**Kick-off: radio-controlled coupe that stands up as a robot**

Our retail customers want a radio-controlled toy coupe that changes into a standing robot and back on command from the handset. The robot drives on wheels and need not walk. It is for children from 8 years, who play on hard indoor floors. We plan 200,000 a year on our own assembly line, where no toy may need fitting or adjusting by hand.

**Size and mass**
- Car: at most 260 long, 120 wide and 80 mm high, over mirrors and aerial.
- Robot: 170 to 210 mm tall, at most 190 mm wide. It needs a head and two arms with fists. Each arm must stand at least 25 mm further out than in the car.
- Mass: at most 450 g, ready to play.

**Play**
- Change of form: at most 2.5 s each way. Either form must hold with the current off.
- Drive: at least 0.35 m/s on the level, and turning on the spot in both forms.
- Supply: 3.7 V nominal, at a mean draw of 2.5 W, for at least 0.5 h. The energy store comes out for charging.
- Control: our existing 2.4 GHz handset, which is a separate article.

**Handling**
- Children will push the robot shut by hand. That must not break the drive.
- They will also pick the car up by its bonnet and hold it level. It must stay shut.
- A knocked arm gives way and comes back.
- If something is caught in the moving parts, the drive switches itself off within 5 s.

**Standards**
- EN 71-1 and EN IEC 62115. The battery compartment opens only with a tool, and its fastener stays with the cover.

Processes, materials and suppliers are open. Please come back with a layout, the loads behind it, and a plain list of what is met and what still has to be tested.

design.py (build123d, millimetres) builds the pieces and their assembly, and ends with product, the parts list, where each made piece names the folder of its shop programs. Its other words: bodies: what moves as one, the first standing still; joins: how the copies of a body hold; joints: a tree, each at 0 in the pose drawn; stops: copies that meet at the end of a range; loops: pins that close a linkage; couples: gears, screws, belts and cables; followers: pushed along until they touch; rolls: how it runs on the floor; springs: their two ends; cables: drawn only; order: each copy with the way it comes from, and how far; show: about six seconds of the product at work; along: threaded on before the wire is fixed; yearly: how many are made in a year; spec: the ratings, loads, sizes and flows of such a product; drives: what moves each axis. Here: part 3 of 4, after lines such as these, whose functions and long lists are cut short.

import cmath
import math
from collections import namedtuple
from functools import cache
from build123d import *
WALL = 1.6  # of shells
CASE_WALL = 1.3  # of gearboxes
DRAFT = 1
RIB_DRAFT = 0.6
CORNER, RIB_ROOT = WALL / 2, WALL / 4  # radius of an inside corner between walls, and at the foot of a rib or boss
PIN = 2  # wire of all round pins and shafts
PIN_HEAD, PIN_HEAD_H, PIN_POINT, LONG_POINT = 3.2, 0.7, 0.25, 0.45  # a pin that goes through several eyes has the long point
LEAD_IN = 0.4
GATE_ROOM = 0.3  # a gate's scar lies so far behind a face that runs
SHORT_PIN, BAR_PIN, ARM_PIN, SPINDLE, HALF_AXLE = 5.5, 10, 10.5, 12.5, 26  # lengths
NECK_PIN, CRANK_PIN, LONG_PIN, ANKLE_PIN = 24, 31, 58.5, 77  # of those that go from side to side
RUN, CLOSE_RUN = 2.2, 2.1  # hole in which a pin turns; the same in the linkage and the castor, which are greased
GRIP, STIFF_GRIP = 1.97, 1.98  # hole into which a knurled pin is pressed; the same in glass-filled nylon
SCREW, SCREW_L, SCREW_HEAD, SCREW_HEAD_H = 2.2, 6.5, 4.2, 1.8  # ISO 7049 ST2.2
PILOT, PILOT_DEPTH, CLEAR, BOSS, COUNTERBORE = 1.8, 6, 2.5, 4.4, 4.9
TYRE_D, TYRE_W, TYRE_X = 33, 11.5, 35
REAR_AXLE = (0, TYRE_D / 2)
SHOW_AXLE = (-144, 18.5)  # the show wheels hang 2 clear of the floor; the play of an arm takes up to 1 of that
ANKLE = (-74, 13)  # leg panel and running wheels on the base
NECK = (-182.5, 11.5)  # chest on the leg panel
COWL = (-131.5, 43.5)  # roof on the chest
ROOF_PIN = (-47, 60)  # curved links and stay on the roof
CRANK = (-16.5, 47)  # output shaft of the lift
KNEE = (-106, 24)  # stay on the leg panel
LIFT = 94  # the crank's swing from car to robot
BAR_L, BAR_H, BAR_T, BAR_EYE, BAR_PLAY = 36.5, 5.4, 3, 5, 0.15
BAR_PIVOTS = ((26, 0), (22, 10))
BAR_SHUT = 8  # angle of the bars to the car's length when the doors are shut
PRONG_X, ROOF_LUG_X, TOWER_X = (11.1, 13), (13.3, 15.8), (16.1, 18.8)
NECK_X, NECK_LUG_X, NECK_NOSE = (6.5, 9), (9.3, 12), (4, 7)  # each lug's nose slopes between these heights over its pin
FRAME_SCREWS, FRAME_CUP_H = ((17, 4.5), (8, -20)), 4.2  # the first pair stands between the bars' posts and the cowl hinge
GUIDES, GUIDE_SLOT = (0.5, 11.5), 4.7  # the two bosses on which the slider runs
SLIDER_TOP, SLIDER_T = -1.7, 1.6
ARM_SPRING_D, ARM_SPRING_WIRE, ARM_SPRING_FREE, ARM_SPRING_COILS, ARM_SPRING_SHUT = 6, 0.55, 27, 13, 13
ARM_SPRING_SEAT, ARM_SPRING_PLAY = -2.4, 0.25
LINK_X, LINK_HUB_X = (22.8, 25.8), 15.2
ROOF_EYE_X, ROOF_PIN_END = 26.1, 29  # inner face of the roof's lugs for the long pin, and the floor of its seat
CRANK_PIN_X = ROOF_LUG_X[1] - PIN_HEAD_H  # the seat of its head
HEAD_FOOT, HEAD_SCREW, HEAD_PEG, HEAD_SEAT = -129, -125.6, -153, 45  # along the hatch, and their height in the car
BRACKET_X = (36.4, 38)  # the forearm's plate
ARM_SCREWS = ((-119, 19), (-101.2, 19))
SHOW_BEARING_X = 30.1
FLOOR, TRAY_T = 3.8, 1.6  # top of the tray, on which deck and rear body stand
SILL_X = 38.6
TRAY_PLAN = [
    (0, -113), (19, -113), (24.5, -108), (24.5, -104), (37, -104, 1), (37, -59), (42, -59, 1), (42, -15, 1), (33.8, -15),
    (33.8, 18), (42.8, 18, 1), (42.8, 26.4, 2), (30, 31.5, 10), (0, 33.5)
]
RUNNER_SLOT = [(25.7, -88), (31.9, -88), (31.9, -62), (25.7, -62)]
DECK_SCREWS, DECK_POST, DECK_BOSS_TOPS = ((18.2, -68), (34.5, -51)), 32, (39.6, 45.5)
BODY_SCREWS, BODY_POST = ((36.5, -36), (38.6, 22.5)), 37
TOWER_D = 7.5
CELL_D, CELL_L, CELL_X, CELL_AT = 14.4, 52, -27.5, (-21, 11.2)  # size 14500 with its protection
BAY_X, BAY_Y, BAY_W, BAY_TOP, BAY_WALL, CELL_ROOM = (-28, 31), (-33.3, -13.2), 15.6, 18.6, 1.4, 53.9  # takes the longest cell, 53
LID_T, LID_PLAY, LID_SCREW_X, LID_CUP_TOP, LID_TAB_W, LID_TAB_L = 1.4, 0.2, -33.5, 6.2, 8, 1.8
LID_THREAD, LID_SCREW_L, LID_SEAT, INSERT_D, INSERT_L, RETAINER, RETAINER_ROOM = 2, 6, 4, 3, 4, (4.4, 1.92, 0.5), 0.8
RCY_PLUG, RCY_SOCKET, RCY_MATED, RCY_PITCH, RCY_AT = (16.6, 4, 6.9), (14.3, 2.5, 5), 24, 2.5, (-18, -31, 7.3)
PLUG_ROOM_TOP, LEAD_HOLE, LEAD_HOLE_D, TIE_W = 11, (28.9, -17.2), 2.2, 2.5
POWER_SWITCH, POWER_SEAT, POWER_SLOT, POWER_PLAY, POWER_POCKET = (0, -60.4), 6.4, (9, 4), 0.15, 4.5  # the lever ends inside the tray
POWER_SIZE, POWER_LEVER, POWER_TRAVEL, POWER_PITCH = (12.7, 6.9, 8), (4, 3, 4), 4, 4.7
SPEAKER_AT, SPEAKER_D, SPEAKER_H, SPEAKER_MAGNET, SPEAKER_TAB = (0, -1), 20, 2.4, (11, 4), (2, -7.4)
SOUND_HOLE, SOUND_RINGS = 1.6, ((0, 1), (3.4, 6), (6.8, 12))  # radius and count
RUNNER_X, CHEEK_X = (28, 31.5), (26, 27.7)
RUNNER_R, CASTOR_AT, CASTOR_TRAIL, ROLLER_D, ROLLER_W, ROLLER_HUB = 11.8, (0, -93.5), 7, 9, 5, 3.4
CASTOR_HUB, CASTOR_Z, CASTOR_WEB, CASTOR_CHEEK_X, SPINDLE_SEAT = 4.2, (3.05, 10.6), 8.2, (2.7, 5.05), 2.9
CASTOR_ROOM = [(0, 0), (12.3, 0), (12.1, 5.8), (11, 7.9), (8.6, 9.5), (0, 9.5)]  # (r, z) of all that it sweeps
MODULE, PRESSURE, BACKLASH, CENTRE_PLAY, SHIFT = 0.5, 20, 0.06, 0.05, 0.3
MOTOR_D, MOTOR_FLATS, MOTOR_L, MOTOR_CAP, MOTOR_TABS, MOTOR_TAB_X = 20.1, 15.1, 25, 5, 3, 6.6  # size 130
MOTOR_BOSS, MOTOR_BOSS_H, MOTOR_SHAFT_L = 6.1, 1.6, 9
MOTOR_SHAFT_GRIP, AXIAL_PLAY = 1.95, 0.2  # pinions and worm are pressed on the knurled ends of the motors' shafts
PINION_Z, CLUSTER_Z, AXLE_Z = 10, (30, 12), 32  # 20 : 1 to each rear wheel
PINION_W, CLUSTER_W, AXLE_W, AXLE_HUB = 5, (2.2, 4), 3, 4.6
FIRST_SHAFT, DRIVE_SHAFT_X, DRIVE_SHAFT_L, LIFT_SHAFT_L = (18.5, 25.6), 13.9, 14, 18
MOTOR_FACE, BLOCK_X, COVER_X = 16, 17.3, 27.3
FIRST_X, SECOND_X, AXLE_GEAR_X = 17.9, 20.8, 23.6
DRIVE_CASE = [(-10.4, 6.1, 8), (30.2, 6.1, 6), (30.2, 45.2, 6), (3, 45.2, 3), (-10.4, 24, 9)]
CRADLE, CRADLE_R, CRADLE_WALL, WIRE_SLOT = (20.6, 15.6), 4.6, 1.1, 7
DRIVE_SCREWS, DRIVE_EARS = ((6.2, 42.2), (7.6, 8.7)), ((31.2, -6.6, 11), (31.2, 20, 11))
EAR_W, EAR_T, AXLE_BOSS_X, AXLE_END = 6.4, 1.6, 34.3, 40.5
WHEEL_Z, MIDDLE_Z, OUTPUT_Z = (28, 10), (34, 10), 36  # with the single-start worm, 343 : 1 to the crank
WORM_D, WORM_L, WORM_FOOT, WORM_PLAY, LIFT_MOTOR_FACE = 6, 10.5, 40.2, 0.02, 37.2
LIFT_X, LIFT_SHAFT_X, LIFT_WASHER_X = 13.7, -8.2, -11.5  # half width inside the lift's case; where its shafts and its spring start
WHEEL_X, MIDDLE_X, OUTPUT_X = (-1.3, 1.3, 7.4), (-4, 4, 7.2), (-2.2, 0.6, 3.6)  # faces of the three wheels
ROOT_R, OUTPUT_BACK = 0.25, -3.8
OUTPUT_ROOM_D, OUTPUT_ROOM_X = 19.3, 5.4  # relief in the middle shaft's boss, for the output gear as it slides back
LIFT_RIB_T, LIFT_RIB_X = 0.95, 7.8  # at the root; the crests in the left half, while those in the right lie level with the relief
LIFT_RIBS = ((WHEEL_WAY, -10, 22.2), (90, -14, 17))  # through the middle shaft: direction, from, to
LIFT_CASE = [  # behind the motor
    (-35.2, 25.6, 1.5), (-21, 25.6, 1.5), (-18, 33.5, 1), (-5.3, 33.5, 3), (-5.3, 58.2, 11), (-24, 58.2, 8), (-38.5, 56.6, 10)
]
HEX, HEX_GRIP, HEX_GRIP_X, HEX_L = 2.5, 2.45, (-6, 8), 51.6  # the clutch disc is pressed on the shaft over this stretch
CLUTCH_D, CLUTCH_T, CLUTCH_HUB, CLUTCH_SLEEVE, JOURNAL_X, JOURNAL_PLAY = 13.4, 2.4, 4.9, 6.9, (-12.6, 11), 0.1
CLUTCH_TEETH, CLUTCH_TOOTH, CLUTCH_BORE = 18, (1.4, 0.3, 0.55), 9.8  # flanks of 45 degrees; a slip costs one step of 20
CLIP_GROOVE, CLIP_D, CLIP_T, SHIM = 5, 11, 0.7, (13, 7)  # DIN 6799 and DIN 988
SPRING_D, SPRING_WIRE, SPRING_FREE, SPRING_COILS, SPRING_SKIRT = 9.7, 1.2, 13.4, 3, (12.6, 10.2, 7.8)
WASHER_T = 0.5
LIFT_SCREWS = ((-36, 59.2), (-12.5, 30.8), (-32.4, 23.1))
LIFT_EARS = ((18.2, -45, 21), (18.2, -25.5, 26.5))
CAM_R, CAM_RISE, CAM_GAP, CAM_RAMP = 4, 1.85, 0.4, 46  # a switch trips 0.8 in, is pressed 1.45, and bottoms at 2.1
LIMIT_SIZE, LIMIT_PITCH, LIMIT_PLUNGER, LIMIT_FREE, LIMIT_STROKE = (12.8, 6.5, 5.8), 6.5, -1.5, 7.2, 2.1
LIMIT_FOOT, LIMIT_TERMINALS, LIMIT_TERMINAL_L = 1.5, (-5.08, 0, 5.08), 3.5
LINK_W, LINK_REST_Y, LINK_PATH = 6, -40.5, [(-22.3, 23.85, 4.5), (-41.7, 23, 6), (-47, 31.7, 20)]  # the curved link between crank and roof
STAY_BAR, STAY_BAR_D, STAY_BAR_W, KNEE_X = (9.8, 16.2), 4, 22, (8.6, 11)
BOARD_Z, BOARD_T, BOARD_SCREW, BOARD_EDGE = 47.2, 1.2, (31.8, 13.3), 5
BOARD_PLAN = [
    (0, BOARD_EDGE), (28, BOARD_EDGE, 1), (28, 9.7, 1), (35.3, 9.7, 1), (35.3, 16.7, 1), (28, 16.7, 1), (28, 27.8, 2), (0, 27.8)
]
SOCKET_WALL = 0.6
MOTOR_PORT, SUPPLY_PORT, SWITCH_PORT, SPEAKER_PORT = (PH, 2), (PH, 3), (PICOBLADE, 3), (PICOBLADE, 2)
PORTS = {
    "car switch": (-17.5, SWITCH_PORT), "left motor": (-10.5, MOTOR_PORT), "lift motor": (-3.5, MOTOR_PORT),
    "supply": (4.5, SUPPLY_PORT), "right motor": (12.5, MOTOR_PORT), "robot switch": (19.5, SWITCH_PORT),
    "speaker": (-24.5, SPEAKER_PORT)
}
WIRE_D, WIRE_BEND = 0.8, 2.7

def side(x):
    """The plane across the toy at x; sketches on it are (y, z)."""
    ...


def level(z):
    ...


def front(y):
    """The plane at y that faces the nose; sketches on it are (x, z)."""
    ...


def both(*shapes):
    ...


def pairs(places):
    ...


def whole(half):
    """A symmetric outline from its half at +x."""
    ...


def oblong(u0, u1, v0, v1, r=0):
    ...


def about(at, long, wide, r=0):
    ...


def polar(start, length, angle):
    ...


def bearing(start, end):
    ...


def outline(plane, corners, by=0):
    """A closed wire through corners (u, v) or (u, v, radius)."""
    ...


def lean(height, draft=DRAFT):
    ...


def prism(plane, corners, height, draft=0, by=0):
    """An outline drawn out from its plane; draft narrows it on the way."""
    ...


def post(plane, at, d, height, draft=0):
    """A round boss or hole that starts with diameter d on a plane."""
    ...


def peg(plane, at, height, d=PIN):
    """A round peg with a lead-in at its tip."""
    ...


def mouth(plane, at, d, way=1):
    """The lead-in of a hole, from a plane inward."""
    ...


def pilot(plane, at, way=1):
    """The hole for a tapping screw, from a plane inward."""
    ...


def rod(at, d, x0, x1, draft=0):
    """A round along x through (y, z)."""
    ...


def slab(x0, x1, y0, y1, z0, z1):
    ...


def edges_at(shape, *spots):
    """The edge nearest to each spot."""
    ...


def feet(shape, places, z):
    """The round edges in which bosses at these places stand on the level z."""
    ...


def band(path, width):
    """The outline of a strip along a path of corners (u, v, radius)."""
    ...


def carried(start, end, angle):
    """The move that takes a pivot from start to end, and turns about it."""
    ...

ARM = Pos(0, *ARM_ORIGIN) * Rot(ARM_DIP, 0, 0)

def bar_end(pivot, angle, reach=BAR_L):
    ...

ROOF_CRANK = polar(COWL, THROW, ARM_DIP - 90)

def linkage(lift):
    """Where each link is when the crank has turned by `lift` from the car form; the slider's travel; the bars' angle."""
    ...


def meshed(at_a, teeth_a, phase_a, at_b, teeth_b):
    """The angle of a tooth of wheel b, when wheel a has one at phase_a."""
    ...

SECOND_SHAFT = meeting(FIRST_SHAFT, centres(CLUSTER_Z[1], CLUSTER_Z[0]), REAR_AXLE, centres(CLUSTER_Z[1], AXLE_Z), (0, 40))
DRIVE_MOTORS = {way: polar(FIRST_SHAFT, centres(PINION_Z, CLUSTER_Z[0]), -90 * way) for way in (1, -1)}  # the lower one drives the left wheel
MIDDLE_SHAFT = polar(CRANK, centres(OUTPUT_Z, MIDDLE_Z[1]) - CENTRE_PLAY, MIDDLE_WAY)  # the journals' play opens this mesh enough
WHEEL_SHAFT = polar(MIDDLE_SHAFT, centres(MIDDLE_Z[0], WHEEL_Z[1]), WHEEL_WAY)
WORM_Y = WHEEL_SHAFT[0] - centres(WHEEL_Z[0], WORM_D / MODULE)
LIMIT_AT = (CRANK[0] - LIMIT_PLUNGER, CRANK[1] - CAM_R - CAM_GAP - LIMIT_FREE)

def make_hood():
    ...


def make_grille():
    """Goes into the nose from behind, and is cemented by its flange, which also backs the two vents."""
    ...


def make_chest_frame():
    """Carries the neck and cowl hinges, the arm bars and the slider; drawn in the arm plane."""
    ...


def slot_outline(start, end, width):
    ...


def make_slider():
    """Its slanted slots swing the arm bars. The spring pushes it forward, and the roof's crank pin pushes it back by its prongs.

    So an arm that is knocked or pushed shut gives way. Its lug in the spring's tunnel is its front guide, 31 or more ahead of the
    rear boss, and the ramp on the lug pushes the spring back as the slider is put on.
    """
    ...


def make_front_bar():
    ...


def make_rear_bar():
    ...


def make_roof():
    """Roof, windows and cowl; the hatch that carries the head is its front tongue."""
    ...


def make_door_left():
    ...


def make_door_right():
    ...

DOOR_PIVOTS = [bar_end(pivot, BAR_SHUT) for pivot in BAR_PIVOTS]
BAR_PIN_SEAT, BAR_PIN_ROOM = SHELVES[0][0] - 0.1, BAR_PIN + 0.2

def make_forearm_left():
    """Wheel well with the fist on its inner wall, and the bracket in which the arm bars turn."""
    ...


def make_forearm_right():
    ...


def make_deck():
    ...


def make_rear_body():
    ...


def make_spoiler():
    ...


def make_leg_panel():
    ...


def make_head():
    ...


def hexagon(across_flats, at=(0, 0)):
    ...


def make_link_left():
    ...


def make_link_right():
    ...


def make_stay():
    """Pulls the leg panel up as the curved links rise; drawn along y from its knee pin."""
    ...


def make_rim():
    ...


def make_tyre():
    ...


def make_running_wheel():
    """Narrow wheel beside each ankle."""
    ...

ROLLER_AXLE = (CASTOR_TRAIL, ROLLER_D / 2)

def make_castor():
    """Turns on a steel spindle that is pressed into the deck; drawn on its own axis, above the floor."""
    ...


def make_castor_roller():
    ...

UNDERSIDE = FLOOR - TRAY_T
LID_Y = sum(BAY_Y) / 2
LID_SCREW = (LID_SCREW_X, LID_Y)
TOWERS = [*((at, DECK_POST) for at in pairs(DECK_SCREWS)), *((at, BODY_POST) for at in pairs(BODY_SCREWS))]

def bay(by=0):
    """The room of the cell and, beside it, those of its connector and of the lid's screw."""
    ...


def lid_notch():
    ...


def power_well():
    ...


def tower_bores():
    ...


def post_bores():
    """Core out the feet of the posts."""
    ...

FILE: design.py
def make_tray():
    ears = pairs([*LIFT_EARS, *DRIVE_EARS])
    switch = about(POWER_SWITCH, POWER_SIZE[0] + POWER_PLAY, POWER_SIZE[1] + POWER_PLAY)
    roof = BAY_TOP + BAY_WALL
    with BuildPart() as tray:
        add(prism(level(UNDERSIDE), whole(TRAY_PLAN), TRAY_T))
        add(both(prism(level(0), RUNNER_SLOT, FLOOR)), mode=Mode.SUBTRACT)
        add(bay(-BAY_WALL))
        add(prism(level(FLOOR), switch, POWER_SEAT + POWER_POCKET - FLOOR, RIB_DRAFT, -BAY_WALL))  # the switch's pocket
        floor = tray.faces().filter_by_position(Axis.Z, FLOOR - 0.01, FLOOR + 0.01).sort_by(SortBy.AREA)[-1]
        fillet([edge for wire in floor.inner_wires() if wire.bounding_box().size.X > 10 for edge in wire.edges()], BAY_WALL / 2)
        fillet(edges_at(tray, (sum(BAY_X) / 2, BAY_Y[1] - BAY_W - BAY_WALL, PLUG_ROOM_TOP + BAY_WALL)), BAY_WALL / 2)
        # towers for the body screws, and posts for board, gearboxes and lid
        add([post(level(FLOOR), at, TOWER_D + 0.4, top - FLOOR, RIB_DRAFT) for at, top in TOWERS])
        add([post(level(BOARD_Z), at, BOSS, FLOOR - BOARD_Z, -RIB_DRAFT) for at in pairs([BOARD_SCREW])])
        add([post(level(top), (x, y), BOSS, FLOOR - top, -RIB_DRAFT) for x, y, top in ears])
        fillet(feet(tray, pairs([*DECK_SCREWS, BODY_SCREWS[0], LIFT_EARS[0]]), FLOOR), RIB_ROOT)
        add(post(level(LID_CUP_TOP), LID_SCREW, 2 * INSERT_D + 0.2, INSERT_L + 2.6, RIB_DRAFT))
        keeper = LIFT_X + CASE_WALL + LIMIT_SIZE[2] + 0.2  # ribs that keep the limit switches on their pegs
        add(
            both(
                prism(
                    level(LIMIT_AT[1] + 1), oblong(keeper, keeper + 1.1, LIMIT_AT[0] - 5, LIMIT_AT[0] - 0.5),
                    BAY_TOP + 0.5 - LIMIT_AT[1] - 1, -RIB_DRAFT
                )
            )
        )
        # ribs on which the curved links come to rest in the car
        add(
            both(
                prism(
                    level(roof), oblong(sum(LINK_X) / 2 - 0.6, sum(LINK_X) / 2 + 0.6, LINK_REST_Y, CELL_AT[0] - BAY_W / 2 + 1.2),
                    FLOOR - roof, -RIB_DRAFT
                )
            )
        )
        add(post(level(UNDERSIDE), CASTOR_AT, 2 * CASTOR_ROOM[1][0], TRAY_T), mode=Mode.SUBTRACT)
        # speaker's ring, open toward the bay, and its sound holes
        ring = post(level(FLOOR), SPEAKER_AT, SPEAKER_D + 2.2, SPEAKER_H).cut(post(level(FLOOR), SPEAKER_AT, SPEAKER_D + 0.1, SPEAKER_H))
        add(ring & slab(-20, 20, SPEAKER_AT[1] + SPEAKER_TAB[1], 20, 0, 10))
        for radius, count in SOUND_RINGS:
            with Locations(level(FLOOR).location * Pos(*SPEAKER_AT)):
                with PolarLocations(radius, count):
                    Hole(SOUND_HOLE / 2, TRAY_T)
        # all that is cored from below
        add([*bay(), lid_notch(), power_well(), *tower_bores(), *post_bores()], mode=Mode.SUBTRACT)
        tab_seat = about((BAY_X[1] + BAY_WALL, LID_Y), 2 * BAY_WALL, LID_TAB_W + 2 * LID_PLAY)
        add(prism(level(FLOOR), tab_seat, 1), mode=Mode.SUBTRACT)
        # stop for the cell, and two ribs between which its connector lies
        stop = BAY_X[0] + CELL_ROOM
        add(prism(level(BAY_TOP + 0.5), oblong(stop, stop + 1.2, CELL_AT[0] - 4, CELL_AT[0] + 4), -3.4))
        add([
            prism(level(PLUG_ROOM_TOP + 0.5), oblong(x, x + 1.2, BAY_Y[0] - 0.5, BAY_Y[1] - BAY_W - 0.2), -2.1)
            for x in (RCY_AT[0] - 1.4, RCY_AT[0] + RCY_MATED + 0.2)
        ])
        add(
            [
                prism(level(POWER_SEAT), switch, POWER_POCKET, -RIB_DRAFT),
                prism(level(0), about(POWER_SWITCH, *POWER_SLOT), POWER_SEAT),
                post(level(BAY_TOP), LEAD_HOLE, LEAD_HOLE_D, BAY_WALL)
            ],
            mode=Mode.SUBTRACT
        )
        add([post(level(top - WALL), at, CLEAR, WALL) for at, top in TOWERS], mode=Mode.SUBTRACT)
        add([pilot(level(top), (x, y), -1) for x, y, top in (*ears, *pairs([(*BOARD_SCREW, BOARD_Z)]))], mode=Mode.SUBTRACT)
        add(post(level(LID_CUP_TOP), LID_SCREW, INSERT_D - 0.04, INSERT_L + 1.2), mode=Mode.SUBTRACT)
    return tray.part


def make_battery_lid():
    y, end, top = LID_Y, BAY_X[1] + 0.4, UNDERSIDE + LID_T
    tab = [
        (end - 2.4, top - 1), (end, top - 1), (end, FLOOR + 0.1), (end + 1 + LID_TAB_L, FLOOR + 0.1),
        (end + 1 + LID_TAB_L, FLOOR + 1.3, 0.6), (end - 2.4, FLOOR + 1.3)
    ]
    with BuildPart() as lid:
        add(prism(level(UNDERSIDE), oblong(*BAY_X, *BAY_Y, 1), LID_T, by=LID_PLAY))
        add(prism(level(UNDERSIDE), oblong(LID_SCREW_X, BAY_X[0] + 1, y - 3, y + 3), LID_T))
        add(post(level(UNDERSIDE), LID_SCREW, TOWER_D, LID_CUP_TOP - UNDERSIDE, DRAFT))
        add(prism(front(y + LID_TAB_W / 2), tab, LID_TAB_W))
        add(
            [
                post(level(UNDERSIDE), LID_SCREW, COUNTERBORE, LID_SEAT - UNDERSIDE),
                post(level(LID_CUP_TOP), LID_SCREW, COUNTERBORE, -RETAINER_ROOM),
                post(level(0), LID_SCREW, LID_THREAD + 0.4, 10)
            ],
            mode=Mode.SUBTRACT
        )
    return lid.part


# ---------------------------------------------------------------- gearboxes
def ear(x0, x, y, z):
    """A foot from the wall at x0, slotted for a screw at (x, y) that draws it down to z."""
    rise = lean(x - x0, RIB_DRAFT)
    foot = prism(side(x0), oblong(y - EAR_W / 2, y + EAR_W / 2, z - rise, z + EAR_T + rise), x + 2.4 - x0, RIB_DRAFT)
    return foot.cut(prism(level(z - 1), slot_outline((x, y), (x + 5, y), CLEAR), EAR_T + 2)).solid()


def drive_case(way):
    """A half of the rear gearbox, drawn at +x: it seats one motor's face and backs the other's end cap."""
    own, other = DRIVE_MOTORS[way], DRIVE_MOTORS[-way]
    with BuildPart() as case:
        add(prism(side(MOTOR_FACE), DRIVE_CASE, COVER_X - MOTOR_FACE, RIB_DRAFT))
        add(prism(side(COVER_X), DRIVE_CASE, BLOCK_X - COVER_X, RIB_DRAFT, CASE_WALL), mode=Mode.SUBTRACT)
        for at in (own, other):
            add(prism(side(0), about(at, *CRADLE, CRADLE_R), MOTOR_FACE, -RIB_DRAFT, -CRADLE_WALL))
            add(prism(side(0), about(at, *CRADLE, CRADLE_R), MOTOR_FACE, RIB_DRAFT), mode=Mode.SUBTRACT)
        add(prism(side(0), about((other[0] - CRADLE[0] / 2, other[1]), 6, WIRE_SLOT), MOTOR_FACE, RIB_DRAFT), mode=Mode.SUBTRACT)
        # stops for the end cap, and bosses for axle, shafts and screws
        cap = MOTOR_L - MOTOR_FACE + 0.1
        add([
            prism(side(cap), about((other[0], other[1] + hand * 6.4), CASE_WALL, 3.2), MOTOR_FACE - cap, -RIB_DRAFT)
            for hand in (1, -1)
        ])
        add(rod(REAR_AXLE, BOSS - 0.4, 0, MOTOR_FACE, -RIB_DRAFT))
        add([rod(at, BOSS, BLOCK_X, x - AXIAL_PLAY) for at, x in ((FIRST_SHAFT, FIRST_X), (REAR_AXLE, FIRST_X))])
        add([
            rod(at, BOSS, x, BLOCK_X, -RIB_DRAFT)
            for at, x in ((SECOND_SHAFT, SECOND_X - AXIAL_PLAY), *((at, COVER_X) for at in DRIVE_SCREWS))
        ])
        add([pilot(side(COVER_X), at, -1) for at in DRIVE_SCREWS], mode=Mode.SUBTRACT)
        add([rod(at, BOSS, MOTOR_FACE, DRIVE_SHAFT_X - 1, DRAFT) for at in (FIRST_SHAFT, SECOND_SHAFT)])
        add([rod(at, GRIP, DRIVE_SHAFT_X, COVER_X) for at in (FIRST_SHAFT, SECOND_SHAFT)], mode=Mode.SUBTRACT)
        add(
            [rod(own, MOTOR_BOSS + 0.1, MOTOR_FACE, BLOCK_X), rod(REAR_AXLE, RUN, AXLE_END - HALF_AXLE - 0.3, COVER_X)],
            mode=Mode.SUBTRACT
        )
        # a peg on the axle's line joins the two halves
        add(
            peg(side(0), REAR_AXLE, -2.6) if way > 0 else rod(REAR_AXLE, GRIP - 0.04, 0, 3),
            mode=Mode.ADD if way > 0 else Mode.SUBTRACT
        )
    return case.part


def make_drive_case_left():
    return drive_case(1)


def make_drive_case_right():
    with BuildPart() as case:
        add(drive_case(-1).mirror(Plane.YZ), clean=False)
    return case.part


def make_drive_cover_left():
    outside = COVER_X + CASE_WALL
    with BuildPart() as cover:
        add(prism(side(COVER_X), DRIVE_CASE, CASE_WALL, by=0.1))
        add(rod(REAR_AXLE, AXLE_HUB, outside, AXLE_BOSS_X, RIB_DRAFT))
        add(rod(FIRST_SHAFT, BOSS, COVER_X, FIRST_X + sum(CLUSTER_W) + AXIAL_PLAY))
        add([ear(COVER_X + 0.3, *place) for place in DRIVE_EARS])
        # blind seats shut the two shafts in
        floor = DRIVE_SHAFT_X + DRIVE_SHAFT_L + 0.2
        add([rod(at, BOSS, outside, floor + 1) for at in (FIRST_SHAFT, SECOND_SHAFT)])
        add([rod(at, PIN + 0.04, BLOCK_X, floor) for at in (FIRST_SHAFT, SECOND_SHAFT)], mode=Mode.SUBTRACT)
        holes = [(REAR_AXLE, RUN), *((at, CLEAR) for at in DRIVE_SCREWS)]
        add([rod(at, d, BLOCK_X, AXLE_BOSS_X) for at, d in holes], mode=Mode.SUBTRACT)
    return cover.part


def make_drive_cover_right():
    with BuildPart() as cover:
        add(make_drive_cover_left().mirror(Plane.YZ), clean=False)
    return cover.part


def lift_rooms(by=0):
    """The room of the lift's gears and that of its motor, on the side of +x; a negative `by` gives their walls."""
    reach, foot = MOTOR_FLATS / 2 + 0.15, LIFT_MOTOR_FACE - MOTOR_L - 0.1
    nose_y = WORM_Y - reach - CASE_WALL
    gears = [
        (nose_y, LIFT_MOTOR_FACE), (LIFT_CASE[0][0] - CASE_WALL, LIFT_MOTOR_FACE),
        (LIFT_CASE[0][0] - CASE_WALL, *LIFT_CASE[0][1:]), *LIFT_CASE[1:], (nose_y, 52, 3)
    ]
    motor = oblong(WORM_Y - reach, WORM_Y + reach, foot, LIFT_MOTOR_FACE + 0.05)
    return [
        prism(side(0), gears, LIFT_X - by, RIB_DRAFT, CASE_WALL + by),
        prism(side(0), motor, MOTOR_D / 2 + 0.15 - by, RIB_DRAFT, by)
    ]


def journal(x):
    """The diameter of the clutch disc's hub or sleeve at x; they are the output shaft's journals."""
    d, root = (CLUTCH_HUB, OUTPUT_X[1] + CLUTCH_T) if x > OUTPUT_X[1] else (CLUTCH_SLEEVE, OUTPUT_X[1])
    return d - 2 * lean(x - root, RIB_DRAFT)


def lift_case(way):
    """A half of the lift's gearbox, drawn at +x."""
    outside, foot = LIFT_X + CASE_WALL, LIFT_MOTOR_FACE - MOTOR_L
    face = {
        1: (WHEEL_X[2] + AXIAL_PLAY, MIDDLE_X[2] + AXIAL_PLAY, JOURNAL_X[1]),
        -1: (AXIAL_PLAY - WHEEL_X[0], AXIAL_PLAY - MIDDLE_X[0], -JOURNAL_X[0])
    }[way]
    bore = journal(way * outside) + JOURNAL_PLAY
    with BuildPart() as case:
        add(lift_rooms(-CASE_WALL))
        lugs = [slot_outline(at, polar(at, 3, bearing(at, MIDDLE_SHAFT)), BOSS + 0.6) for at in LIFT_SCREWS]
        add([prism(side(0), lug, WALL if way > 0 else PILOT_DEPTH, RIB_DRAFT) for lug in lugs])
        add([ear(MOTOR_D / 2, *LIFT_EARS[0]), ear(LIFT_X, *LIFT_EARS[1])])
        add(lift_rooms(), mode=Mode.SUBTRACT)
        # bosses that hold the three wheels in line
        add([
            rod(at, d, x, LIFT_X, -RIB_DRAFT)
            for at, d, x in zip((WHEEL_SHAFT, MIDDLE_SHAFT, CRANK), (BOSS, BOSS, bore + 2 * CASE_WALL), face)
        ])
        ribs = [band([polar(MIDDLE_SHAFT, reach, angle) for reach in ends], LIFT_RIB_T) for angle, *ends in LIFT_RIBS]
        add([prism(side(LIFT_X), rib, (LIFT_RIB_X if way > 0 else OUTPUT_ROOM_X) - LIFT_X, RIB_DRAFT) for rib in ribs])
        if way < 0:
            add(rod(CRANK, OUTPUT_ROOM_D, OUTPUT_ROOM_X, 0, -RIB_DRAFT), mode=Mode.SUBTRACT)
        add(
            [
                rod(at, PIN + 0.1, 0, LIFT_SHAFT_X + LIFT_SHAFT_L + 0.4) if way > 0 else rod(at, GRIP, 0, -LIFT_SHAFT_X)
                for at in (WHEEL_SHAFT, MIDDLE_SHAFT)
            ],
            mode=Mode.SUBTRACT
        )
        add(
            [
                rod(CRANK, bore, outside, 0, -RIB_DRAFT), mouth(side(face[2]), CRANK, bore - LEAD_IN / 2),
                *(rod(at, CLEAR, 0, WALL) if way > 0 else pilot(side(0), at) for at in LIFT_SCREWS)
            ],
            mode=Mode.SUBTRACT
        )
        add(post(level(LIFT_MOTOR_FACE - 1), (0, WORM_Y), MOTOR_BOSS + 0.1, CASE_WALL + 1.4), mode=Mode.SUBTRACT)
        add(prism(side(0), about((WORM_Y, foot), MOTOR_BOSS + 0.4, 4), MOTOR_TAB_X + 1.2, RIB_DRAFT), mode=Mode.SUBTRACT)  # for the motor's terminals
        add([peg(side(outside), (LIMIT_AT[0] + hand * LIMIT_PITCH / 2, LIMIT_AT[1]), 3, PIN + 0.04) for hand in (1, -1)])  # carry a limit switch
    return case.part


def make_lift_case_left():
    return lift_case(1)


def make_lift_case_right():
    with BuildPart() as case:
        add(lift_case(-1).mirror(Plane.YZ), clean=False)
    return case.part


# ---------------------------------------------------------------- gears, on their axis z with a tooth toward +x
def teeth(count, z0, z1, shift, root_r=0):
    """An involute spur gear; pinions are shifted outward, and their mates inward."""
    pitch, angle = MODULE * count / 2, math.radians(PRESSURE)
    base, root, tip = pitch * math.cos(angle), pitch - MODULE * (1.25 - shift), pitch + MODULE * (1 + shift - 0.1 * (shift > 0))

    def half(r):
        slope = math.acos(base / max(r, base))
        return math.degrees(
            (
                math.pi / 2 + 2 * shift * math.tan(angle)
            ) / count - BACKLASH / (2 * pitch) + math.tan(angle) - angle - math.tan(slope) + slope
        )

    def spot(r, k, hand):
        return (*polar((0, 0), r, 360 * k / count + hand * half(r)), z0)

    radii, edges = (root, (root + 2 * tip) / 3 - MODULE / 4, tip), []
    for k in range(count):
        edges += [Edge.make_three_point_arc(*(spot(r, k, -1) for r in radii)), Edge.make_line(spot(tip, k, -1), spot(tip, k, 1))]
        edges += [
            Edge.make_three_point_arc(*(spot(r, k, 1) for r in radii[::-1])),
            Edge.make_line(spot(root, k, 1), spot(root, k + 1, -1))
        ]
    section = Face(Wire(edges))
    if root_r:
        section = section.fillet_2d(root_r, [corner for corner in section.vertices() if math.hypot(corner.X, corner.Y) < pitch])
    return Solid.extrude(section, (0, 0, z1 - z0))


def gear(stages, bore, taper=0):
    """Wheels (teeth, from, to, shift) moulded as one. A long bore opens toward taper * z."""
    ends = (stages[0][1], stages[-1][2])[:: taper or 1]
    with BuildPart() as wheel:
        add([teeth(*stage) for stage in stages])
        add(post(level(ends[0]), (0, 0), bore, ends[1] - ends[0], -RIB_DRAFT * abs(taper)), mode=Mode.SUBTRACT)
    return wheel.part


def make_pinion():
    return gear([(PINION_Z, 0, PINION_W, SHIFT)], MOTOR_SHAFT_GRIP)


def make_cluster_gear():
    return gear([(CLUSTER_Z[0], 0, CLUSTER_W[0], -SHIFT), (CLUSTER_Z[1], CLUSTER_W[0], sum(CLUSTER_W), SHIFT)], RUN)


def make_axle_gear():
    with BuildPart() as wheel:
        add(teeth(AXLE_Z, 0, AXLE_W, -SHIFT))
        add([
            post(level(0), (0, 0), AXLE_HUB, FIRST_X - AXLE_GEAR_X, RIB_DRAFT),
            post(level(AXLE_W), (0, 0), AXLE_HUB, COVER_X - 2 * AXIAL_PLAY - AXLE_GEAR_X - AXLE_W)
        ])
        Cylinder(GRIP / 2, 40, mode=Mode.SUBTRACT)
    return wheel.part


def make_worm_wheel():
    return gear([(WHEEL_Z[0], *WHEEL_X[:2], 0), (WHEEL_Z[1], *WHEEL_X[1:], SHIFT)], RUN - 0.1, 1)


def middle_bore(way):
    """It is narrowest where the output gear meshes, and opens toward both ends."""
    return post(level(OUTPUT_X[1]), (0, 0), PIN + 0.06, way * 8, -RIB_DRAFT)


def make_middle_gear():
    with BuildPart() as wheel:
        add([teeth(MIDDLE_Z[1], *MIDDLE_X[:2], SHIFT, ROOT_R), teeth(MIDDLE_Z[0], *MIDDLE_X[1:], -SHIFT)])
        add([middle_bore(1), middle_bore(-1)], mode=Mode.SUBTRACT)
    return wheel.part


def clutch_teeth(play=0):
    """Radial ridges on the face between clutch disc and output gear."""
    foot, top, high = CLUTCH_TOOTH
    z = OUTPUT_X[1]
    ridge = prism(
        side(CLUTCH_BORE / 2 - play), [(-foot / 2, z), (foot / 2, z), (top / 2, z - high), (-top / 2, z - high)],
        (CLUTCH_D - CLUTCH_BORE) / 2 - 0.2 + 2 * play
    )
    return [Rot(0, 0, 360 * k / CLUTCH_TEETH) * ridge for k in range(CLUTCH_TEETH)]


def make_output_gear():
    """Free on the clutch disc's sleeve. The spring presses it on the disc, and overload slides it back; its skirt is its stop."""
    (seat, floor, face), (outer, inner, long) = OUTPUT_X, SPRING_SKIRT
    with BuildPart() as wheel:
        add(teeth(OUTPUT_Z, OUTPUT_BACK, face, -SHIFT, ROOT_R))
        add([post(level(z0), (0, 0), CLUTCH_D + 0.6, z1 - z0) for z0, z1 in ((floor, face), (seat, OUTPUT_BACK))], mode=Mode.SUBTRACT)
        add(post(level(seat), (0, 0), outer, -long, RIB_DRAFT))
        add(post(level(seat), (0, 0), inner, -long, -RIB_DRAFT), mode=Mode.SUBTRACT)
        add(clutch_teeth(AXIAL_PLAY), mode=Mode.SUBTRACT)
        add(post(level(floor), (0, 0), CLUTCH_SLEEVE + JOURNAL_PLAY, seat - floor, RIB_DRAFT), mode=Mode.SUBTRACT)
    return wheel.part


def make_clutch_disc():
    """Pressed on the hexagon shaft. Its sleeve carries gear, spring and clip, so the case bears none of the spring's force."""
    floor, end = OUTPUT_X[1], LINK_HUB_X
    with BuildPart() as disc:
        add([
            post(level(floor), (0, 0), CLUTCH_D, CLUTCH_T), post(level(floor), (0, 0), CLUTCH_SLEEVE, -end - floor, RIB_DRAFT),
            post(level(floor + CLUTCH_T), (0, 0), CLUTCH_HUB, end - floor - CLUTCH_T, RIB_DRAFT)
        ])
        add(clutch_teeth())
        add(slab(CLUTCH_D / 2 - GATE_ROOM, CLUTCH_D, -5, 5, -end, end), mode=Mode.SUBTRACT)  # flat for the gate
        with BuildSketch(level(LIFT_WASHER_X)):
            Circle(CLUTCH_SLEEVE)
            Circle(CLIP_GROOVE / 2, mode=Mode.SUBTRACT)
        extrude(amount=-CLIP_T - 0.04, mode=Mode.SUBTRACT)
        add(prism(level(HEX_GRIP_X[0]), hexagon(HEX_GRIP), HEX_GRIP_X[1] - HEX_GRIP_X[0]), mode=Mode.SUBTRACT)
        add([prism(level(x), hexagon(HEX_GRIP), math.copysign(end, x) - x, -RIB_DRAFT) for x in HEX_GRIP_X], mode=Mode.SUBTRACT)
    return disc.part


LEAD = math.pi * MODULE


def make_worm():
    """Right-handed; its groove passes +x at z = 0."""
    root, tip = WORM_D / 2 - 1.25 * MODULE, WORM_D / 2 + MODULE
    gap = [(r, (LEAD / 2 + WORM_PLAY) / 2 + (r - WORM_D / 2) * math.tan(math.radians(PRESSURE))) for r in (root, tip + 0.1)]
    section = Face(outline(Plane.XZ, [*gap, *((r, -z) for r, z in gap[::-1])]))
    groove = Solid.sweep(section, Wire([Edge.make_helix(LEAD, LEAD, WORM_D / 2)]), is_frenet=True)
    with BuildPart() as worm:
        add(Rot(0, 0, 45) * post(level(0), (0, 0), 2 * tip, WORM_L))
        chamfer(worm.edges().filter_by(GeomType.CIRCLE), 2 * MODULE)
        for k in range(-1, math.ceil(WORM_L / LEAD) + 1):
            add(Pos(0, 0, k * LEAD) * groove, mode=Mode.SUBTRACT)
        Cylinder(MOTOR_SHAFT_GRIP / 2, 40, mode=Mode.SUBTRACT)
    return worm.part


# ---------------------------------------------------------------- steel pieces
SPRING_L = OUTPUT_X[0] - LIFT_WASHER_X - WASHER_T
ARM_SPRING_L = ARM_SPRING_SHUT + linkage(LIFT)[1]


def pin_section(length, headed=True, point=PIN_POINT):
    """Half section (r, z) of a pin whose shank runs from z = 0 down to its point."""
    r = PIN / 2
    top = [
        (0, PIN_HEAD_H), (PIN_HEAD / 2 - 0.2, PIN_HEAD_H), (PIN_HEAD / 2, PIN_HEAD_H - 0.2), (PIN_HEAD / 2, 0), (r, 0)
    ] if headed else [(0, 0), (r - PIN_POINT, 0), (r, -PIN_POINT)]
    return [*top, (r, point - length), (r - point, -length), (0, -length)]


def turned(section):
    with BuildPart() as piece:
        with BuildSketch(Plane.XZ):
            Polygon(*section[::-1], align=None)
        revolve(axis=Axis.Z)
    return piece.part


def make_short_pin():
    return turned(pin_section(SHORT_PIN))


def make_arm_pin():
    return turned(pin_section(ARM_PIN))


def make_bar_pin():
    return turned(pin_section(BAR_PIN, point=LONG_POINT))


def make_spindle():
    return turned(pin_section(SPINDLE))


def make_neck_pin():
    return turned(pin_section(NECK_PIN, point=LONG_POINT))


def make_crank_pin():
    return turned(pin_section(CRANK_PIN, point=LONG_POINT))


def make_ankle_pin():
    # its point lies bare in the left sill
    return turned(pin_section(ANKLE_PIN, point=LONG_POINT))


def make_roof_pin():
    return turned(pin_section(LONG_PIN, headed=False, point=LONG_POINT))


def make_half_axle():
    return turned(pin_section(HALF_AXLE, headed=False))


def make_output_shaft():
    with BuildPart() as shaft:
        with BuildSketch():
            RegularPolygon(HEX / 2, 6, major_radius=False)
        extrude(amount=HEX_L / 2, both=True)
    return shaft.part


def tube(outer, bore, length):
    with BuildPart() as piece:
        with BuildSketch():
            Circle(outer / 2)
            Circle(bore / 2, mode=Mode.SUBTRACT)
        extrude(amount=length)
    return piece.part


def make_clutch_spring():
    return tube(SPRING_D, SPRING_D - 2 * SPRING_WIRE, SPRING_L)


def make_arm_spring():
    return tube(ARM_SPRING_D, ARM_SPRING_D - 2 * ARM_SPRING_WIRE, ARM_SPRING_L)


def pin_row(series, poles):
    """The x of a socket's pins, from its middle."""
    return [(k - (poles - 1) / 2) * series.pitch for k in range(poles)]


def make_board():
    with BuildPart() as board:
        add(prism(level(0), whole(BOARD_PLAN), BOARD_T))
        add([post(level(0), at, CLEAR, BOARD_T) for at in pairs([BOARD_SCREW])], mode=Mode.SUBTRACT)
        add(
            [
                post(level(0), (x + pin, BOARD_EDGE + series.row), series.hole, BOARD_T)
                for x, (series, poles) in PORTS.values()
                for pin in pin_row(series, poles)
            ],
            mode=Mode.SUBTRACT
        )
    return board.part

# ---------------------------------------------------------------- bought pieces
def make_screw():
    r = SCREW_HEAD / 2
    return turned([
        (0, SCREW_HEAD_H), (r - 0.7, SCREW_HEAD_H), (r, SCREW_HEAD_H - 0.75), (r, 0), (SCREW / 2, 0), (SCREW / 2, 1.75 - SCREW_L),
        (0.2, -SCREW_L), (0, -SCREW_L)
    ])


def make_drive_shaft():
    return turned([(r, -z) for r, z in pin_section(DRIVE_SHAFT_L, headed=False)][::-1])


def make_lift_shaft():
    return turned([(r, -z) for r, z in pin_section(LIFT_SHAFT_L, headed=False)][::-1])


def make_spring_washer():
    return tube(*SHIM, WASHER_T)


def make_clutch_clip():
    with BuildPart() as clip:
        add(tube(CLIP_D, CLIP_GROOVE, CLIP_T))
        add(prism(level(0), oblong(0, CLIP_D, -0.41 * CLIP_GROOVE, 0.41 * CLIP_GROOVE), CLIP_T), mode=Mode.SUBTRACT)
    return clip.part


def make_lid_screw():
    r = LID_THREAD / 2
    return turned([(0, 1.6), (1.2, 1.6), (2 * r, 0.7), (2 * r, 0), (r, 0), (r, 0.25 - LID_SCREW_L), (r - 0.25, -LID_SCREW_L), (0, -LID_SCREW_L)])


def make_lid_insert():
    with BuildPart() as insert:
        add(post(level(0), (0, 0), INSERT_D, -INSERT_L))
        Cylinder(LID_THREAD / 2, 2 * INSERT_L, mode=Mode.SUBTRACT)
    return insert.part


def make_lid_washer():
    return tube(*RETAINER)


def make_lead_tie():
    return tube(LEAD_HOLE_D + 1.4, 2 * WIRE_D + 0.1, TIE_W)


def make_lead_plug():
    """The toy's half of the cell's connector, along x from its wires; the cell's half goes into it."""
    (long, *section), (inner_l, *inner) = RCY_PLUG, RCY_SOCKET
    with BuildPart() as plug:
        add(prism(side(0), about((0, 0), *section, 0.5), long))
        add(prism(side(RCY_MATED - inner_l), about((0, 0), *inner), inner_l, by=0.01), mode=Mode.SUBTRACT)
    return plug.part


def make_cell_socket():
    long, *section = RCY_SOCKET
    with BuildPart() as socket:
        add(prism(side(RCY_MATED), about((0, 0), *section), -long))
        add(prism(side(RCY_MATED), about((0, 0), *RCY_PLUG[1:], 0.5), -2))  # grip
    return socket.part


def make_slider_washer():
    return tube(6, 2.7, WASHER_T)  # ISO 7089 M2.5


def make_motor():
    with BuildPart() as motor:
        for top, long, less in ((0, MOTOR_L - MOTOR_CAP, 0), (MOTOR_CAP - MOTOR_L, MOTOR_CAP, 1)):
            with BuildSketch(level(top)):
                Circle((MOTOR_D - less) / 2)
                Rectangle(MOTOR_D + 1, MOTOR_FLATS - less, mode=Mode.INTERSECT)
            extrude(amount=-long)
        fillet(motor.faces().sort_by(Axis.Z)[-1].edges(), 0.9)
        add([post(level(0), (0, 0), MOTOR_BOSS, MOTOR_BOSS_H), post(level(-MOTOR_L), (0, 0), MOTOR_BOSS, -MOTOR_TABS / 2)])
        add([prism(level(-MOTOR_L), about((x, 0), 0.4, 2), -MOTOR_TABS) for x in (MOTOR_TAB_X, -MOTOR_TAB_X)])
        Cylinder(PIN / 2 + 0.02, 2 * MOTOR_BOSS_H + 2, mode=Mode.SUBTRACT)
    return motor.part


def make_motor_shaft():
    with BuildPart() as shaft:
        add(post(level(MOTOR_SHAFT_L), (0, 0), PIN, -MOTOR_SHAFT_L - MOTOR_BOSS_H - 0.9))
        chamfer(shaft.edges().group_by(Axis.Z)[-1], 0.2)
    return shaft.part


def make_limit_case():
    long, high, thick = LIMIT_SIZE
    with BuildPart() as case:
        add(slab(-long / 2, long / 2, -LIMIT_FOOT, high - LIMIT_FOOT, 0, thick))
        chamfer(case.edges().filter_by(Axis.Z), 0.4)
        add([post(level(0), (hand * LIMIT_PITCH / 2, 0), 2, thick) for hand in (1, -1)], mode=Mode.SUBTRACT)
        add(post(front(high - LIMIT_FOOT), (LIMIT_PLUNGER, thick / 2), 1.7, 3.6), mode=Mode.SUBTRACT)
    return case.part


def make_limit_plunger():
    with BuildPart() as plunger:
        add(post(front(LIMIT_FREE), (LIMIT_PLUNGER, LIMIT_SIZE[2] / 2), 1.6, 3.7))
        fillet(plunger.edges().group_by(Axis.Y)[-1], 0.3)
    return plunger.part


def make_limit_terminals():
    with BuildPart() as tabs:
        with Locations(*[(x, -LIMIT_FOOT - LIMIT_TERMINAL_L / 2, LIMIT_SIZE[2] / 2) for x in LIMIT_TERMINALS]):
            Box(0.5, LIMIT_TERMINAL_L, 1.2)
    return tabs.part


def make_power_switch():
    long, wide, high = POWER_SIZE
    with BuildPart() as body:
        add([
            prism(level(0), about((0, 0), long - 0.4, wide - 0.4), 0.8), prism(level(0.8), about((0, 0), long, wide), high - 0.8)
        ])
        add(
            prism(level(high - 1), about((0, 0), POWER_LEVER[0] + POWER_TRAVEL + 0.2, POWER_LEVER[1] + 0.2), 1),
            mode=Mode.SUBTRACT
        )
        add([prism(level(0), about((k * POWER_PITCH, 0), 1.2, 0.4), -3.2) for k in (-1, 0, 1)])
    return body.part


def make_power_lever():
    with BuildPart() as lever:
        add(prism(level(POWER_SIZE[2] - 0.95), about((-POWER_TRAVEL / 2, 0), *POWER_LEVER[:2]), POWER_LEVER[2] + 0.95))
    return lever.part


def make_cell():
    with BuildPart() as cell:
        add(post(level(0), (0, 0), CELL_D, CELL_L))
        fillet(cell.edges().filter_by(GeomType.CIRCLE), 0.8)
    return cell.part


def make_speaker():
    """Its cone looks down, and its two solder tabs lie on its back."""
    with BuildPart() as speaker:
        add([post(level(0), (0, 0), SPEAKER_D, SPEAKER_H), post(level(0), (0, 0), *SPEAKER_MAGNET)])
        add(post(level(0), (0, 0), SPEAKER_D - 2.4, 0.8, 60), mode=Mode.SUBTRACT)
        add([prism(level(SPEAKER_H), about(at, 2, 2), 0.4) for at in pairs([SPEAKER_TAB])])
    return speaker.part


def board_socket(series, poles):
    """Its mouth lies at y = 0, and its pins point down."""
    wide, high = (poles - 1) * series.pitch + series.ends, series.high
    with BuildPart() as socket:
        add(slab(-wide / 2, wide / 2, 0, series.deep, 0, high))
        add(prism(front(0), about((0, high / 2), wide, high), -series.grip, by=SOCKET_WALL), mode=Mode.SUBTRACT)
        add(prism(front(0), about((0, high - 0.5), 1.3, 1), -series.grip), mode=Mode.SUBTRACT)  # keyway
        add([prism(level(0), about((x, series.row), series.pin, series.pin), -series.tail) for x in pin_row(series, poles)])
    return socket.part


def board_plug(series, poles):
    wide, high = (poles - 1) * series.pitch + series.ends, series.high
    with BuildPart() as plug:
        add(prism(front(0), about((0, high / 2), wide, high), -series.grip, by=SOCKET_WALL - 0.01))
        add(prism(front(0), about((0, high / 2), wide - 0.1, high - 0.3), series.out))
        add(prism(front(0), about((0, high - 0.7), 1.1, 1), -series.grip))  # key
    return plug.part


def make_socket():
    return board_socket(*MOTOR_PORT)


def make_plug():
    return board_plug(*MOTOR_PORT)


def make_supply_socket():
    return board_socket(*SUPPLY_PORT)


def make_supply_plug():
    return board_plug(*SUPPLY_PORT)


def make_switch_socket():
    return board_socket(*SWITCH_PORT)


def make_switch_plug():
    return board_plug(*SWITCH_PORT)


def make_speaker_socket():
    return board_socket(*SPEAKER_PORT)


def make_speaker_plug():
    return board_plug(*SPEAKER_PORT)


# ---------------------------------------------------------------- places in the robot form
SIDES = {1: "left", -1: "right"}  # of a pair of copies, the first is the left one
MOVES, SLIDE, BAR_OPEN = linkage(LIFT)
CRANKED, LEG, CHEST, ROOF = (MOVES[name] for name in ("crank", "leg", "chest", "roof"))
FRAME = CHEST * ARM
HEAD = ROOF * Pos(0, HEAD_FOOT, HEAD_SEAT) * Rot(90, 0, 0)
SPREAD = [now - shut for now, shut in zip(bar_end((0, 0), BAR_OPEN), bar_end((0, 0), BAR_SHUT))]
ARMS = {way: FRAME * Pos(way * SPREAD[0], SPREAD[1], 0) * ARM.inverse() for way in SIDES}
UPSIDE_DOWN = Rot(180, 0, 0)
WHEEL_FACE = TYRE_X + TYRE_W
ARM_SPRING = FRAME * Pos(0, ARM_SPRING_SEAT, SLIDER_TOP + ARM_SPRING_D / 2 + ARM_SPRING_PLAY) * Rot(90, 0, 0)
GUIDE_FOOT = SLIDER_TOP - SLIDER_T - 0.2
SWITCH_X = {1: LIFT_X + CASE_WALL, -1: -LIFT_X - CASE_WALL - LIMIT_SIZE[2]}
PRESSED = {1: CAM_RISE - CAM_GAP, -1: 0}  # in the robot form the left cam is on its switch
POWER = Pos(*POWER_SWITCH, POWER_SEAT + POWER_SIZE[2]) * UPSIDE_DOWN
BOARD_TOP = BOARD_Z + BOARD_T
SOCKETS = {kind: [Pos(x, BOARD_EDGE, BOARD_TOP) for x, its in PORTS.values() if its == kind] for _, kind in PORTS.values()}

# teeth in mesh
SECOND_TURN = meshed(REAR_AXLE, AXLE_Z, 0, SECOND_SHAFT, CLUSTER_Z[1])
FIRST_TURN = meshed(SECOND_SHAFT, CLUSTER_Z[0], SECOND_TURN, FIRST_SHAFT, CLUSTER_Z[1])
PINION_TURN = {way: meshed(FIRST_SHAFT, CLUSTER_Z[0], FIRST_TURN, DRIVE_MOTORS[way], PINION_Z) for way in SIDES}
MIDDLE_TURN = meshed(CRANK, OUTPUT_Z, -LIFT, MIDDLE_SHAFT, MIDDLE_Z[1])
WHEEL_TURN = meshed(MIDDLE_SHAFT, MIDDLE_Z[0], MIDDLE_TURN, WHEEL_SHAFT, WHEEL_Z[1])
WORM_TURN = 90 - 360 * (WHEEL_SHAFT[1] - WORM_FOOT) / LEAD + WHEEL_Z[0] * (WHEEL_TURN - 180)


def across(x, at, way=1, turn=0):
    """Stands a piece at x on the axis through (y, z), with its own z toward way * x."""
    return side(x).location * Pos(*at) * Rot(0, 0, turn) * Rot(90 - 90 * way, 0, 0)


def bar_place(pivot, way):
    return FRAME * Pos(way * pivot[0], pivot[1], BAR_PLAY + BAR_H / 2) * Rot(0, 0, -way * BAR_OPEN)


MOTORS = [*(across(way * MOTOR_FACE, DRIVE_MOTORS[way], way) for way in SIDES), Pos(0, WORM_Y, LIFT_MOTOR_FACE)]
WHEELS = [
    place * across(way * WHEEL_FACE, axle, way)
    for axle, places in ((REAR_AXLE, {1: Pos(), -1: Pos()}), (SHOW_AXLE, ARMS))
    for way, place in places.items()
]

if __name__ == "__main__":
    screw, short_pin, arm_pin, bar_pin, half_axle = make_screw(), make_short_pin(), make_arm_pin(), make_bar_pin(), make_half_axle()
    rim, tyre, running_wheel, front_bar, rear_bar = make_rim(), make_tyre(), make_running_wheel(), make_front_bar(), make_rear_bar()
    pinion, cluster, axle_gear, drive_shaft, lift_shaft = make_pinion(), make_cluster_gear(), make_axle_gear(), make_drive_shaft(), make_lift_shaft()
    motor, motor_shaft, socket, plug, washer = make_motor(), make_motor_shaft(), make_socket(), make_plug(), make_slider_washer()
    switch_socket, switch_plug = make_switch_socket(), make_switch_plug()
    limit_case, plunger, terminals = make_limit_case(), make_limit_plunger(), make_limit_terminals()
    assembly = Compound(children=[
        Pos() * make_tray(),  # Tray-1
        Pos() * make_deck(),  # Deck-1
        Pos() * make_rear_body(),  # Rear body-1
        Pos() * make_spoiler(),  # Spoiler-1
        *[Pos(*at, top - WALL) * UPSIDE_DOWN * screw for at, top in TOWERS],  # Tray screw
        Pos() * make_battery_lid(),  # Battery lid-1
        Pos(*LID_SCREW, LID_SEAT) * UPSIDE_DOWN * make_lid_screw(),  # Lid screw-1
        Pos(*LID_SCREW, LID_CUP_TOP - RETAINER_ROOM) * make_lid_washer(),  # Lid washer-1
        Pos(*LID_SCREW, LID_CUP_TOP) * UPSIDE_DOWN * make_lid_insert(),  # Lid insert-1
        Pos(*RCY_AT) * make_lead_plug(),  # Lead plug-1
        Pos(*RCY_AT) * make_cell_socket(),  # Cell socket-1
        Pos(*LEAD_HOLE, BAY_TOP + BAY_WALL) * make_lead_tie(),  # Lead tie-1
        across(CELL_X, CELL_AT) * make_cell(),  # Cell-1
        POWER * make_power_switch(),  # Power switch-1
        POWER * make_power_lever(),  # Power lever-1
        Pos(*SPEAKER_AT, FLOOR) * make_speaker(),  # Speaker-1
        Pos(0, 0, BOARD_Z) * make_board(),  # Board-1
        *[Pos(*at, BOARD_TOP) * screw for at in pairs([BOARD_SCREW])],  # Board screw
        *[place * socket for place in SOCKETS[MOTOR_PORT]],  # Socket
        *[place * plug for place in SOCKETS[MOTOR_PORT]],  # Plug
        SOCKETS[SUPPLY_PORT][0] * make_supply_socket(),  # Supply socket-1
        SOCKETS[SUPPLY_PORT][0] * make_supply_plug(),  # Supply plug-1
        *[place * switch_socket for place in SOCKETS[SWITCH_PORT]],  # Switch socket
        *[place * switch_plug for place in SOCKETS[SWITCH_PORT]],  # Switch plug
        SOCKETS[SPEAKER_PORT][0] * make_speaker_socket(),  # Speaker socket-1
        SOCKETS[SPEAKER_PORT][0] * make_speaker_plug(),  # Speaker plug-1
        *[place * motor for place in MOTORS],  # Motor
        *[place * motor_shaft for place in MOTORS],  # Motor shaft
        Pos() * make_drive_case_left(),  # Left drive case-1
        Pos() * make_drive_case_right(),  # Right drive case-1
        Pos() * make_drive_cover_left(),  # Left drive cover-1
        Pos() * make_drive_cover_right(),  # Right drive cover-1
        *[across(way * (COVER_X + CASE_WALL), at, way) * screw for at in DRIVE_SCREWS for way in SIDES],  # Cover screw
        *[Pos(x, y, z + EAR_T) * screw for x, y, z in pairs([*DRIVE_EARS, *LIFT_EARS])],  # Foot screw
        *[across(way * DRIVE_SHAFT_X, at, way) * drive_shaft for at in (FIRST_SHAFT, SECOND_SHAFT) for way in SIDES],  # Drive shaft
        *[across(way * FIRST_X, DRIVE_MOTORS[way], way, PINION_TURN[way]) * pinion for way in SIDES],  # Pinion
        *[across(way * x, at, way, turn) * cluster for x, at, turn in ((FIRST_X, FIRST_SHAFT, FIRST_TURN), (SECOND_X, SECOND_SHAFT, SECOND_TURN)) for way in SIDES],  # Cluster gear
        *[across(way * AXLE_GEAR_X, REAR_AXLE, way) * axle_gear for way in SIDES],  # Axle gear
        *[across(way * AXLE_END, REAR_AXLE, way) * half_axle for way in SIDES],  # Half axle
        *[place * rim for place in WHEELS],  # Rim
        *[place * tyre for place in WHEELS],  # Tyre
        *[across(way * RUNNER_X[0], ANKLE, way) * running_wheel for way in SIDES],  # Running wheel
        across(-SILL_X, ANKLE, -1) * make_ankle_pin(),  # Ankle pin-1
        Pos(*CASTOR_AT, SPINDLE_SEAT) * UPSIDE_DOWN * make_spindle(),  # Castor spindle-1
        Pos(*CASTOR_AT) * make_castor(),  # Castor-1
        Pos(*CASTOR_AT) * across(0, ROLLER_AXLE) * make_castor_roller(),  # Castor roller-1
        Pos(*CASTOR_AT) * across(CASTOR_CHEEK_X[1] + 0.1, ROLLER_AXLE) * bar_pin,  # Castor pin-1
        Pos() * make_lift_case_left(),  # Left lift case-1
        Pos() * make_lift_case_right(),  # Right lift case-1
        *[across(WALL, at) * screw for at in LIFT_SCREWS],  # Case screw
        *[across(LIFT_SHAFT_X, at) * lift_shaft for at in (WHEEL_SHAFT, MIDDLE_SHAFT)],  # Lift shaft
        Pos(0, WORM_Y, WORM_FOOT) * Rot(0, 0, WORM_TURN) * make_worm(),  # Worm-1
        across(0, WHEEL_SHAFT, 1, WHEEL_TURN) * make_worm_wheel(),  # Worm wheel-1
        across(0, MIDDLE_SHAFT, 1, MIDDLE_TURN) * make_middle_gear(),  # Middle gear-1
        across(0, CRANK, 1, -LIFT) * make_output_gear(),  # Output gear-1
        across(0, CRANK, 1, -LIFT) * make_clutch_disc(),  # Clutch disc-1
        across(0, CRANK, 1, -LIFT) * make_output_shaft(),  # Output shaft-1
        across(LIFT_WASHER_X + WASHER_T, CRANK) * make_clutch_spring(),  # Clutch spring-1
        across(LIFT_WASHER_X, CRANK) * make_spring_washer(),  # Spring washer-1
        across(LIFT_WASHER_X - CLIP_T, CRANK) * make_clutch_clip(),  # Clutch clip-1
        *[across(SWITCH_X[way], LIMIT_AT) * limit_case for way in SIDES],  # Limit switch
        *[across(SWITCH_X[way], LIMIT_AT) * terminals for way in SIDES],  # Limit terminals
        *[across(SWITCH_X[way], LIMIT_AT) * Pos(0, -PRESSED[way], 0) * plunger for way in SIDES],  # Limit plunger
        CRANKED * make_link_left(),  # Left link-1
        CRANKED * make_link_right(),  # Right link-1
        LEG * carried(ANKLE, ANKLE, 90) * make_leg_panel(),  # Leg panel-1
        MOVES["stay"] * Pos(0, *KNEE) * Rot(bearing(KNEE, ROOF_PIN), 0, 0) * make_stay(),  # Stay-1
        *[LEG * across(way * (KNEE_X[1] + 0.05), KNEE, way) * short_pin for way in SIDES],  # Knee pin
        CHEST * make_hood(),  # Hood-1
        CHEST * make_grille(),  # Grille-1
        FRAME * make_chest_frame(),  # Chest frame-1
        *[FRAME * Pos(*at, FRAME_CUP_H - WALL) * UPSIDE_DOWN * screw for at in pairs(FRAME_SCREWS)],  # Frame screw
        CHEST * across(NECK_LUG_X[1], NECK) * make_neck_pin(),  # Neck pin-1
        FRAME * Pos(0, -SLIDE, 0) * make_slider(),  # Slider-1
        ARM_SPRING * make_arm_spring(),  # Arm spring-1
        *[FRAME * Pos(0, v, GUIDE_FOOT - WASHER_T) * washer for v in GUIDES],  # Slider washer
        *[FRAME * Pos(0, v, GUIDE_FOOT - WASHER_T) * UPSIDE_DOWN * screw for v in GUIDES],  # Slider screw
        ROOF * make_roof(),  # Roof-1
        ROOF * across(LONG_PIN - ROOF_PIN_END, ROOF_PIN) * make_roof_pin(),  # Roof pin-1
        *[ROOF * across(way * (TOWER_X[1] + 0.05), COWL, way) * short_pin for way in SIDES],  # Cowl pin
        ROOF * across(CRANK_PIN_X, ROOF_CRANK) * make_crank_pin(),  # Crank pin-1
        HEAD * make_head(),  # Head-1
        ROOF * Pos(0, HEAD_SCREW, HEAD_SEAT - WALL) * UPSIDE_DOWN * screw,  # Head screw-1
        *[bar_place(BAR_PIVOTS[0], way) * front_bar for way in SIDES],  # Front bar
        *[bar_place(BAR_PIVOTS[1], way) * rear_bar for way in SIDES],  # Rear bar
        ARMS[1] * make_door_left(),  # Left door-1
        ARMS[-1] * make_door_right(),  # Right door-1
        ARMS[1] * make_forearm_left(),  # Left forearm-1
        ARMS[-1] * make_forearm_right(),  # Right forearm-1
        *[ARMS[way] * across(way * BRACKET_X[0], at, -way) * screw for at in ARM_SCREWS for way in SIDES],  # Door screw
        *[ARMS[way] * ARM * Pos(way * x, v, BAR_PIN_SEAT) * UPSIDE_DOWN * bar_pin for x, v in DOOR_PIVOTS for way in SIDES],  # Bar pin
        *[ARMS[way] * across(way * (SHOW_BEARING_X - 0.1), SHOW_AXLE, -way) * arm_pin for way in SIDES],  # Wheel pin
    ])


# ---------------------------------------------------------------- the product
RED, SILVER, BLACK, WHITE = "#ec2f24 plastic", "#96979a paint", "black plastic", "white plastic"
X, Z = [1, 0, 0], [0, 0, 1]
MOTOR, LIMIT = "small brushed DC motor 130, 3.7 V, 7700 rpm, knurled shaft", "subminiature microswitch 12.8 x 6.5 x 5.8, long stroke 2.1 mm, 0.1 A, PCB"
SWITCH = "slide switch SPDT, 12.7 x 6.9, 3 A, 4 mm travel, lever 4"


def moulded(name, material, finish):
    return {name: {"folder": name.lower().replace(" ", "_"), "material": material, "finish": finish}}


def each(name, *numbers):
    return [f"{name}-{number}" for number in numbers]


def point(place, *spot):
    return [round(value, 3) for value in (place * Pos(*spot)).position]


def heading(place, *way):
    return [round(value, 5) for value in (place * Pos(*way)).position - place.position]


def swing(link, on=None):
    """The range of a link's hinge, from the robot form to the car."""
    angle = round((MOVES[on].orientation.X if on else 0) - MOVES[link].orientation.X, 2)
    return sorted([0, angle])
